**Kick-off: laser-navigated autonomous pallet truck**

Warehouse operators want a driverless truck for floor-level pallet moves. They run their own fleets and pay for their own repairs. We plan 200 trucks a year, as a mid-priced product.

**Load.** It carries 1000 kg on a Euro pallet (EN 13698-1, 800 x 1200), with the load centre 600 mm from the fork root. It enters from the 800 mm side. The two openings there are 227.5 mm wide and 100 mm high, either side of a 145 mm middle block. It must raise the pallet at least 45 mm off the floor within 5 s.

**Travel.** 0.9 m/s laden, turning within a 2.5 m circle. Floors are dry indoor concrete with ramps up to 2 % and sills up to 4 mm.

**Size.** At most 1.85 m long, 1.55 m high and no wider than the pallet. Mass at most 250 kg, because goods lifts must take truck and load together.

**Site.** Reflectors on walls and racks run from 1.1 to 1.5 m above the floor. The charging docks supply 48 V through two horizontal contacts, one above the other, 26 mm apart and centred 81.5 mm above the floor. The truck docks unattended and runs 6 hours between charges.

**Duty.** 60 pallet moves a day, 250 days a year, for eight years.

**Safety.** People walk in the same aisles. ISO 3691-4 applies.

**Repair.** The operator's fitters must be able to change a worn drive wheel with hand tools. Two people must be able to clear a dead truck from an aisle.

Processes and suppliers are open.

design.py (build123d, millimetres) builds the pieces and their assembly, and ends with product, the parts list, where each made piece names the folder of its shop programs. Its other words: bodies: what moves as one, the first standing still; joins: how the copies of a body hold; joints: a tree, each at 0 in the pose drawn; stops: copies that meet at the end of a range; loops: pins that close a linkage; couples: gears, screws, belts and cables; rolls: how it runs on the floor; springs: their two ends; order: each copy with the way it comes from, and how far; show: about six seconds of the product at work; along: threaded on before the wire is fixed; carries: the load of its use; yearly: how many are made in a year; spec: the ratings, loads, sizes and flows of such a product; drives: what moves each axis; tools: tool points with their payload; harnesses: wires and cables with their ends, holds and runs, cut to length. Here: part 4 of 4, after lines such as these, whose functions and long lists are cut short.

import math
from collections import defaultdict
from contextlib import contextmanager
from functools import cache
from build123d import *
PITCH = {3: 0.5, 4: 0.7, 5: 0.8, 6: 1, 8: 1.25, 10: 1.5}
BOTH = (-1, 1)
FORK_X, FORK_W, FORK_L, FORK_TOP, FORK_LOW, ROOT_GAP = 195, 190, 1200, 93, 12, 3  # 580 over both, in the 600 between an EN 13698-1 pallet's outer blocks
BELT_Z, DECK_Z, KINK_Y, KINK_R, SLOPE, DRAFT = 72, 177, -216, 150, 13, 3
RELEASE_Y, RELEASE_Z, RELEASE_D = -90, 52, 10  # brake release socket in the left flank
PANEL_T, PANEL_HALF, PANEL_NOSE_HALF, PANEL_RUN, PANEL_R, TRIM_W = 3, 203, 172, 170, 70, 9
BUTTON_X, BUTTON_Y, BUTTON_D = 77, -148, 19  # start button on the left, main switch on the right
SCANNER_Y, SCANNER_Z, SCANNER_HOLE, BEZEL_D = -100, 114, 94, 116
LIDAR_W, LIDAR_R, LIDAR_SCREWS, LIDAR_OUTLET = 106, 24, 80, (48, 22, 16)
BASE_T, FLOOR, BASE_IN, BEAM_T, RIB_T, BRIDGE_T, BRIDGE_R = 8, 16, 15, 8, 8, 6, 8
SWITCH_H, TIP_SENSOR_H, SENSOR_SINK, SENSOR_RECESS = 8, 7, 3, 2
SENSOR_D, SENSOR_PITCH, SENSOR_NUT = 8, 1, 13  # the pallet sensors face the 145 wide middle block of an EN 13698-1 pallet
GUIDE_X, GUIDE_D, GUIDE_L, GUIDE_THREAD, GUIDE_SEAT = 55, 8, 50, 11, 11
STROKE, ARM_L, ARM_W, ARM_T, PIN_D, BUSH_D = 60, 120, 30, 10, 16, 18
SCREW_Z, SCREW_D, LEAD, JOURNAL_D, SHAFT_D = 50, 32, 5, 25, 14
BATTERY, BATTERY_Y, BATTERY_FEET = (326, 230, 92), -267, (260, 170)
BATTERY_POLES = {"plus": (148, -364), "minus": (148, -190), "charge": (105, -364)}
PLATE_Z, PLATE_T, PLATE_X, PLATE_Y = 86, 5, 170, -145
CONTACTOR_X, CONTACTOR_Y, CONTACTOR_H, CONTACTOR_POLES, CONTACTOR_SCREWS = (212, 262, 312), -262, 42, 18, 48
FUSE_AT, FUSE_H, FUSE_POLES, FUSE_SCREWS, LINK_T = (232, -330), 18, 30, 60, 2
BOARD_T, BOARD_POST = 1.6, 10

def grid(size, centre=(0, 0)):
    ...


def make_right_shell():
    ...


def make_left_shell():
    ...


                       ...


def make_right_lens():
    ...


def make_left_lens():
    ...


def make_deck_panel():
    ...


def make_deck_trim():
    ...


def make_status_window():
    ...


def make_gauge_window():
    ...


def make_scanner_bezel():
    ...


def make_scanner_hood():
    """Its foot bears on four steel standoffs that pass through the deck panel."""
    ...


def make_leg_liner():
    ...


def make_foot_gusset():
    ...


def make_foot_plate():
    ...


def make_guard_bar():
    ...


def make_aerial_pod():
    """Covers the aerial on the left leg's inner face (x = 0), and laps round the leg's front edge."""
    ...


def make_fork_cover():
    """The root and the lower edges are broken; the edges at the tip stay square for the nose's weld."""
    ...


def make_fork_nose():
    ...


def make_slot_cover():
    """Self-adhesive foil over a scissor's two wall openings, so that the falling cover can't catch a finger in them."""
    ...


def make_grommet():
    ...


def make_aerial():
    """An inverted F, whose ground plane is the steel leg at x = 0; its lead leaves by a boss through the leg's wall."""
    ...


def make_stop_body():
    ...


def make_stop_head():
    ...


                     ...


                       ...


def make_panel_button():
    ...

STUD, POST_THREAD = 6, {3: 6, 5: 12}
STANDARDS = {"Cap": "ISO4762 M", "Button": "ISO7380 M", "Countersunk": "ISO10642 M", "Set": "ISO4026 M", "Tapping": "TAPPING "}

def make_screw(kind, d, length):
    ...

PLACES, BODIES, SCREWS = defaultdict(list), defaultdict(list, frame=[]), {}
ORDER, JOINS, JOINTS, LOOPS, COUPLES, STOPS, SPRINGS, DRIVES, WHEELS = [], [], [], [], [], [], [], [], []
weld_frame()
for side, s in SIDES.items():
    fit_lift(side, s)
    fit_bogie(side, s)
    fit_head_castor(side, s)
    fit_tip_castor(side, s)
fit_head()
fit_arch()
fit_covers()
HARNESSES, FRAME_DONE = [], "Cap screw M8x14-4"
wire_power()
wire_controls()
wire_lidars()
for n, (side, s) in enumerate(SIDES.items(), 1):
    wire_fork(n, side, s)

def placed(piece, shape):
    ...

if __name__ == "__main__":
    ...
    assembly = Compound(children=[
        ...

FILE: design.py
        *placed("Guard bar", make_guard_bar()),  # Guard bar
        *placed("Leg liner", make_leg_liner()),  # Leg liner
        *placed("Foot plate", make_foot_plate()),  # Foot plate
        *placed("Foot gusset", make_foot_gusset()),  # Foot gusset
        *placed("Aerial", make_aerial()),  # Aerial
        *placed("Aerial pod", make_aerial_pod()),  # Aerial pod
        *placed("Grommet", make_grommet()),  # Grommet
        *placed("Slot cover", make_slot_cover()),  # Slot cover
        *placed("Fork cover", make_fork_cover()),  # Fork cover
        *placed("Fork nose", make_fork_nose()),  # Fork nose
        *placed("Left shell", make_left_shell()),  # Left shell
        *placed("Left lens", make_left_lens()),  # Left lens
        *placed("Screw boss", make_screw_boss()),  # Screw boss
        *placed("Right shell", make_right_shell()),  # Right shell
        *placed("Right lens", make_right_lens()),  # Right lens
        *placed("Deck panel", make_deck_panel()),  # Deck panel
        *placed("Deck trim", make_deck_trim()),  # Deck trim
        *placed("Gauge window", make_gauge_window()),  # Gauge window
        *placed("Status window", make_status_window()),  # Status window
        *placed("Scanner bezel", make_scanner_bezel()),  # Scanner bezel
        *placed("Start button", make_panel_button()),  # Start button
        *placed("Start button nut", make_button_nut()),  # Start button nut
        *placed("Main switch", make_panel_button()),  # Main switch
        *placed("Main switch nut", make_button_nut()),  # Main switch nut
        *placed("Scanner hood", make_scanner_hood()),  # Scanner hood
        *placed("Stop button body", make_stop_body()),  # Stop button body
        *placed("Stop button head", make_stop_head()),  # Stop button head
        *placed("Stop button nut", make_stop_nut()),  # Stop button nut
        *placed("Button screw M3x6", make_screw("Button", 3, 6)),  # Button screw M3x6
        *placed("Button screw M3x12", make_screw("Button", 3, 12)),  # Button screw M3x12
        *placed("Button screw M4x8", make_screw("Button", 4, 8)),  # Button screw M4x8
        *placed("Button screw M5x6", make_screw("Button", 5, 6)),  # Button screw M5x6
        *placed("Button screw M5x8", make_screw("Button", 5, 8)),  # Button screw M5x8
        *placed("Button screw M5x10", make_screw("Button", 5, 10)),  # Button screw M5x10
        *placed("Button screw M5x12", make_screw("Button", 5, 12)),  # Button screw M5x12
        *placed("Button screw M5x14", make_screw("Button", 5, 14)),  # Button screw M5x14
        *placed("Button screw M6x10", make_screw("Button", 6, 10)),  # Button screw M6x10
        *placed("Button screw M6x12", make_screw("Button", 6, 12)),  # Button screw M6x12
        *placed("Button screw M6x40", make_screw("Button", 6, 40)),  # Button screw M6x40
        *placed("Button screw M8x25", make_screw("Button", 8, 25)),  # Button screw M8x25
        *placed("Cap screw M3x10", make_screw("Cap", 3, 10)),  # Cap screw M3x10
        *placed("Cap screw M4x25", make_screw("Cap", 4, 25)),  # Cap screw M4x25
        *placed("Cap screw M5x18", make_screw("Cap", 5, 18)),  # Cap screw M5x18
        *placed("Cap screw M5x25", make_screw("Cap", 5, 25)),  # Cap screw M5x25
        *placed("Cap screw M5x60", make_screw("Cap", 5, 60)),  # Cap screw M5x60
        *placed("Cap screw M8x14", make_screw("Cap", 8, 14)),  # Cap screw M8x14
        *placed("Cap screw M8x20", make_screw("Cap", 8, 20)),  # Cap screw M8x20
        *placed("Cap screw M8x25", make_screw("Cap", 8, 25)),  # Cap screw M8x25
        *placed("Cap screw M8x70", make_screw("Cap", 8, 70)),  # Cap screw M8x70
        *placed("Countersunk screw M4x12", make_screw("Countersunk", 4, 12)),  # Countersunk screw M4x12
        *placed("Countersunk screw M5x12", make_screw("Countersunk", 5, 12)),  # Countersunk screw M5x12
        *placed("Countersunk screw M6x16", make_screw("Countersunk", 6, 16)),  # Countersunk screw M6x16
        *placed("Set screw M5x8", make_screw("Set", 5, 8)),  # Set screw M5x8
        *placed("Tapping screw 2.9x9.5", make_screw("Tapping", 2.9, 9.5)),  # Tapping screw 2.9x9.5
    ])


def made(material, finish, *names, **more):
    return {name: {"folder": name.lower().replace(" ", "_"), "material": material, "finish": finish, **more} for name in names}


def bought(what, material, parts):
    """parts: name: (finish, grams, threads...)"""
    return {name: {"bought": what, "material": material, "finish": finish, "grams": grams, **({"threads": threads} if threads else {})} for name, (finish, grams, *threads) in parts.items()}


def thread(male, d, z0, z1, at=(0, 0), pitch=None):
    return {"male": male, "d": d, "pitch": pitch or PITCH[d], "from": [*at, z0], "to": [*at, z1]}


def standoff(name, d, length, grams):
    return bought(f"hexagon standoff M{d} x {length}, male-female", "steel", {name: ("zinc steel", grams, thread(True, d, 0, -STUD), thread(False, d, length, length - POST_THREAD[d]))})


S355, S235, BLACK, GRAPHITE, WHITE = "structural steel S355", "mild steel S235", "#1c1c1e paint", "#3b3b3e paint", "#f3f3f6 paint"
WHEEL_MOTOR = "servo gearmotor 48 V 400 W, 1.27 N m, 5000 rpm at most, with 0.65 N m brake, absolute encoder and plug-in leads, planetary and hypoid gearbox 20:1, hollow shaft 15"
LIFT_MOTOR = "servo gearmotor 48 V 400 W, 1.27 N m, 5000 rpm at most, with 1.3 N m brake and absolute encoder, planetary gearbox 25:1"
PIECES = {
    **made(S355, BLACK, "Base plate", "Cross beam", "Fork wall", "Tray toe", "Pallet stop", "Head rib", "Arch post", "Bulkhead", "Pivot block", "Scanner hood"),
    **made(S235, BLACK, "Castor bridge", "Tip bracket"),
    **made(S235, GRAPHITE, "Fork cover", "Fork nose"),
    **made(S235, WHITE, "Arch", "Leg liner", "Lidar platform", "Guard hoop", "Guard bar"),
    **made(S355, WHITE, "Foot plate", "Foot gusset"),
    **made(S235, "zinc steel", "Shell bracket", "Charge bracket", "Scanner shelf", "Battery clamp", "Castor carrier"),
    **made("spring steel", "zinc steel", "Castor spring"),
    **made(S355, "zinc steel", "Inner arm", "Outer arm"),
    **made("alloy steel 42CrMo4", "zinc steel", "Tie bar"),  # quenched and tempered plate
    **made("stainless steel 304", "stainless steel", "Slide track"),
    **made("hardened shaft steel", "ground steel", "Foot pin"),
    **made("alloy steel 42CrMo4", "ground steel", "Slide axle", "Centre pin", "Top pin", "Roller pin", "Rocker pin"),  # quenched and tempered bar
    **made("steel C45", "blackened steel", "Front rail", "Rear rail", "Crosshead", "Thrust block", "Outer cheek", "Inner cheek", "Cheek tie", "Coupling sleeve"),
    **made("steel C45", "grey steel", "Wheel hub"),
    **made("alloy steel 42CrMo4", "bright steel", "Wheel axle"),
    **made("free-cutting steel 11SMnPb30", "blackened steel", "Long spacer", "Bearing spacer"),
    **made("phosphor bronze", "bronze", "Roller", "Shoe", "Crosshead pad", "Thrust washer", "Guide sleeve"),
    **made("aluminium 6061-T6", "aluminium", "Bell housing", "Control plate", "Power plate"),
    **made("TPU", "#b5651d plastic", "Wheel tread"),
    **made("ABS", "#f7f7f9 plastic", "Left shell", "Right shell", "Screw boss"),
    **made("ABS", "#2e2e30 plastic", "Skirt"),
    **made("PC", "#202023 plastic", "Deck panel", "Scanner bezel"),
    **made("acrylic", "#f2f2f2 plastic", "Deck trim", "Status window"),
    **made("acrylic", "#b9bcc0 plastic", "Gauge window"),
    **made("resin", "#5fdcec plastic", "Left lens", "Right lens"),  # translucent
    **made("PA12", "#2a2a2c plastic", "Aerial pod"),
    **made("acetal (POM)", "#252527 plastic", "Charge block"),
    **made("brass C360", "brass", "Contact strip", "Charge post"),
    **made("copper", "copper", "Bus link"),
    **made("foam", "black rubber", "Battery pad", "Dirt dam"),
    **made("PET", "#1c1c1e plastic", "Slot cover"),
    **made("FR4", "green", "Deck board", "Power board", "Lamp board"),
    **bought(WHEEL_MOTOR, "aluminium", {"Front gearbox": ("aluminium", 1450), "Rear gearbox": ("aluminium", 1450), "Hollow shaft": ("bright steel", 130), "Wheel servo": ("black paint", 1500), "Servo plug": ("black plastic", 4)}),
    **bought(LIFT_MOTOR, "steel", {"Lift gearbox": ("grey steel", 1000), "Lift shaft": ("bright steel", 100), "Lift servo": ("black paint", 1500)}),
    **bought("ball screw and nut 32 x 5 with wipers and grease nipple, six turns, 82 kN static, 24 kN dynamic, 135 long, end machined to order", "bearing steel", {
        "Ball screw": ("bright steel", 1020, thread(True, JOURNAL_D, 33, 44.25, pitch=1.5)), "Ball nut": ("grey steel", 619)}),
    **bought("taper roller bearing 30205, 25 x 52 x 16.25", "bearing steel 100Cr6", {"Taper bearing cup": ("ground steel", 50), "Taper bearing cone": ("ground steel", 100)}),
    **bought("self-locking shaft nut M25 x 1.5", "steel", {"Lock nut": ("zinc steel", 30, thread(False, JOURNAL_D, 0, 7, pitch=1.5))}),
    **bought("sealed ball bearing 6204-2RS C3, 20 x 47 x 14", "bearing steel 100Cr6", {"Bearing outer ring": ("ground steel", 76), "Bearing inner ring": ("ground steel", 32)}),
    **bought("wrapped composite bush 16 x 18 x 10", "steel strip with bronze and PTFE lining", {"Arm bush": ("tin-plated steel", 4)}),
    **bought("wrapped composite bush 20 x 22 x 10", "steel strip with bronze and PTFE lining", {"Slide bush": ("tin-plated steel", 5)}),
    **bought("wrapped composite bush 20 x 23 x 15", "steel strip with bronze and PTFE lining", {"Rocker bush": ("tin-plated steel", 11)}),
    **bought("shim ring DIN 988 42 x 52 x 0.5", "steel", {"Bearing shim": ("bright steel", 2.9)}),
    **bought("shoulder screw ISO 7379 8 x 50, M6", "steel", {"Guide screw": ("blackened steel", 27, thread(True, 6, 0, -GUIDE_THREAD))}),
    "Shaft seal": {"bought": "shaft seal DIN 3760 32 x 45 x 7", "material": "rubber NBR", "finish": "black rubber", "grams": 8},
    "Bedding": {"bought": "steel-filled epoxy chocking resin, 140 MPa", "material": "resin", "finish": "#55585c plastic"},
    "Pole boot": {"bought": "clip-on insulating boot for a battery pole", "material": "rubber EPDM", "finish": "#b0201c plastic"},
    "Circlip": {"bought": "shaft circlip DIN 471 16 x 1", "material": "spring steel", "finish": "blackened spring steel", "grams": 0.8, "flexible": True},
    "Axle washer": {"bought": "heavy washer 6.4 x 18 x 3, hardened", "material": "steel", "finish": "zinc steel"},
    "Grommet": {"bought": "rubber grommet, hole 18, bore 11, sheet 2", "material": "rubber EPDM", "finish": "black rubber"},
    "Aerial": {"bought": "self-adhesive on-metal Wi-Fi antenna 2.4 and 5 GHz, 50 ohm, with coax lead", "material": "ABS", "finish": "black plastic", "grams": 4},
    **{f"Key {w}x{l}": {"bought": f"parallel key DIN 6885 A {w} x {w} x {l}", "material": "steel C45", "finish": "bright steel"} for w, l in ((5, 16), (5, 25), (6, 32))},
    "Dowel 16x30": {"bought": "ISO2338 16x30"}, "Clinch standoff": {"bought": "STANDOFF M3x8"},
    **bought("low twin-wheel swivel castor, 50 mm cushioned polyurethane wheels, 150 kg", "steel", {
        "Castor plate": ("zinc steel", 270), "Castor fork": ("zinc steel", 260), "Castor wheel": ("#3a3a3a plastic", 250)}),
    **bought("low twin-wheel swivel castor, 40 mm polyurethane wheels, 100 kg", "steel", {
        "Tip castor plate": ("zinc steel", 95), "Tip castor fork": ("zinc steel", 125), "Tip castor wheel": ("#3a3a3a plastic", 115)}),
    **bought("360 degree laser scanner 24 V 10 W, Ethernet, two safety outputs, three field inputs", "aluminium", {
        "Lidar base": ("#3d8a92 paint", 250, *[thread(False, 5, 0, 10, at) for at in grid((LIDAR_SCREWS, LIDAR_SCREWS))]),
        "Lidar body": ("#8e9094 paint", 380), "Lidar window": ("#4a1f22 plastic", 110), "Lidar cap": ("#7d7f83 paint", 60), "Lidar plug": ("black plastic", 25)}),
    **bought("emergency stop button 22 mm, 40 mm head, twist release, 2 NC, short body with socket", "pa6", {
        "Stop button body": ("#c8201e plastic", 16, thread(True, 22, -0.5, -13, pitch=1.5)), "Stop button head": ("#e8302c plastic", 16),
        "Stop button nut": ("black plastic", 2, thread(False, 22, 0, 5, pitch=1.5))}),
    **bought("panel push button 19 mm, momentary, 1 NO, flush, with socket", "aluminium", {
        "Start button": ("#55565a paint", 14, thread(True, BUTTON_D, 0, -14, pitch=1)), "Start button nut": ("zinc steel", 3, thread(False, BUTTON_D, 0, 3, pitch=1))}),
    **bought("panel push switch 19 mm, latching, 1 NO, flush, with socket", "aluminium", {
        "Main switch": ("#55565a paint", 14, thread(True, BUTTON_D, 0, -14, pitch=1)), "Main switch nut": ("zinc steel", 3, thread(False, BUTTON_D, 0, 3, pitch=1))}),
    **bought("panel socket M8, IEC 61076-2-104, 4 A, with leads", "brass", {
        "Release socket": ("nickel", 7, thread(True, RELEASE_D, 0, -10, pitch=0.75)), "Release socket nut": ("nickel", 3, thread(False, RELEASE_D, 0, 3, pitch=0.75))}),
    **bought("inductive proximity switch 8 x 8, range 3 mm, 24 V PNP, with lead", "zinc", {"Lift switch": ("#d8a820 plastic", 8)}),
    **bought("photoelectric distance sensor 24 V PNP, with lead", "ABS", {"Tip sensor": ("#20407a plastic", 12)}),
    **bought("photoelectric sensor M8, range 50 mm, 24 V PNP, with lead", "brass", {"Pallet sensor": ("nickel", 11, thread(True, SENSOR_D, 0, SENSOR_RECESS - BEAM_T, pitch=SENSOR_PITCH))}),

    **bought("lithium iron phosphate battery 48 V 30 Ah, 60 A, with protection board, thermistors, fuse, isolator, contactor for a remote main switch, and CAN", "aluminium", {
        "Battery": ("#27507f paint", 16000, *[thread(False, 5, BATTERY[2] + 4, BATTERY[2] - 8, (x, y - BATTERY_Y)) for x, y in BATTERY_POLES.values()])}),
    **bought("two-channel servo drive 48 V 2 x 12 A, 25 A peak, with input current limit, CANopen Safety, safe torque off, and brake outputs with their own supply and a release input", "aluminium", {"Servo drive": ("#30343a paint", 380)}),
    **bought("DC converter 48 V to 24 V 120 W, current limited", "aluminium", {"Converter": ("aluminium", 260)}),
    **bought("fanless computer 24 V 15 W with Wi-Fi radio, CAN and two Ethernet ports", "aluminium", {"Computer": ("#4a4d52 paint", 850)}),
    **bought("safety controller 24 V 3 W, two channels, with speed monitor on CANopen Safety and 3 A relay output", "PC", {"Safety controller": ("#e6c319 plastic", 180)}),
    **bought("sealed DC contactor 80 A with mirror contact, coil 24 V 3 W", "PBT", {
        "Contactor": ("black plastic", 120, *[thread(False, 5, CONTACTOR_H, CONTACTOR_H - 12, (k * CONTACTOR_POLES / 2, 0)) for k in BOTH])}),
    **bought("MIDI fuse 58 V 50 A in its holder", "PBT", {"Main fuse": ("#8a2a22 plastic", 40, *[thread(False, 5, FUSE_H, FUSE_H - 12, (k * FUSE_POLES / 2, 0)) for k in BOTH])}),
    **bought("aluminium-housed wirewound resistor 22 ohm 25 W", "aluminium", {"Precharge resistor": ("#c9a13b paint", 14)}),
    **standoff("Board standoff", 3, BOARD_POST, 2), **standoff("Plate standoff", 5, PLATE_Z - FLOOR, 29), **standoff("Hood standoff", 5, DECK_Z + PANEL_T - SCANNER_Z, 27),
    **{name: {"bought": f"{STANDARDS[kind]}{d}x{length}"} for name, (kind, d, length) in SCREWS.items()},
}
PAYLOAD_KG = 1000

product = {
    "name": "Laser-navigated autonomous pallet truck, 1000 kg",
    "yearly": 200,
    "pieces": PIECES,
    "bodies": BODIES,
    "joins": JOINS,
    "joints": JOINTS,
    "loops": LOOPS,
    "couples": COUPLES,
    "stops": STOPS,
    "springs": SPRINGS,
    "drives": DRIVES,
    "rolls": {"along": [0, 1, 0], "wheels": WHEELS},
    "tools": [{"on": f"Fork cover-{n}", "at": [s * FORK_X, FORK_L / 2, FORK_TOP], "payload_kg": PAYLOAD_KG / 2} for n, s in enumerate(BOTH, 1)],
    "carries": [{"on": ["Fork cover-1", "Fork cover-2"], "newtons": PAYLOAD_KG * 9.81}],
    "harnesses": HARNESSES,
    "order": ORDER,
    "show": [{"move": {"roll": 600}, "seconds": 1.5}, {"move": {"left lift": STROKE, "right lift": STROKE}, "seconds": 1.7},
             {"move": {"roll": 0}, "seconds": 1.5}, {"move": {"left lift": 0, "right lift": 0}, "seconds": 1.5}],
    "spec": {"grams": 220000, "volts": 48, "watts": 180, "run_hours": 6},
}
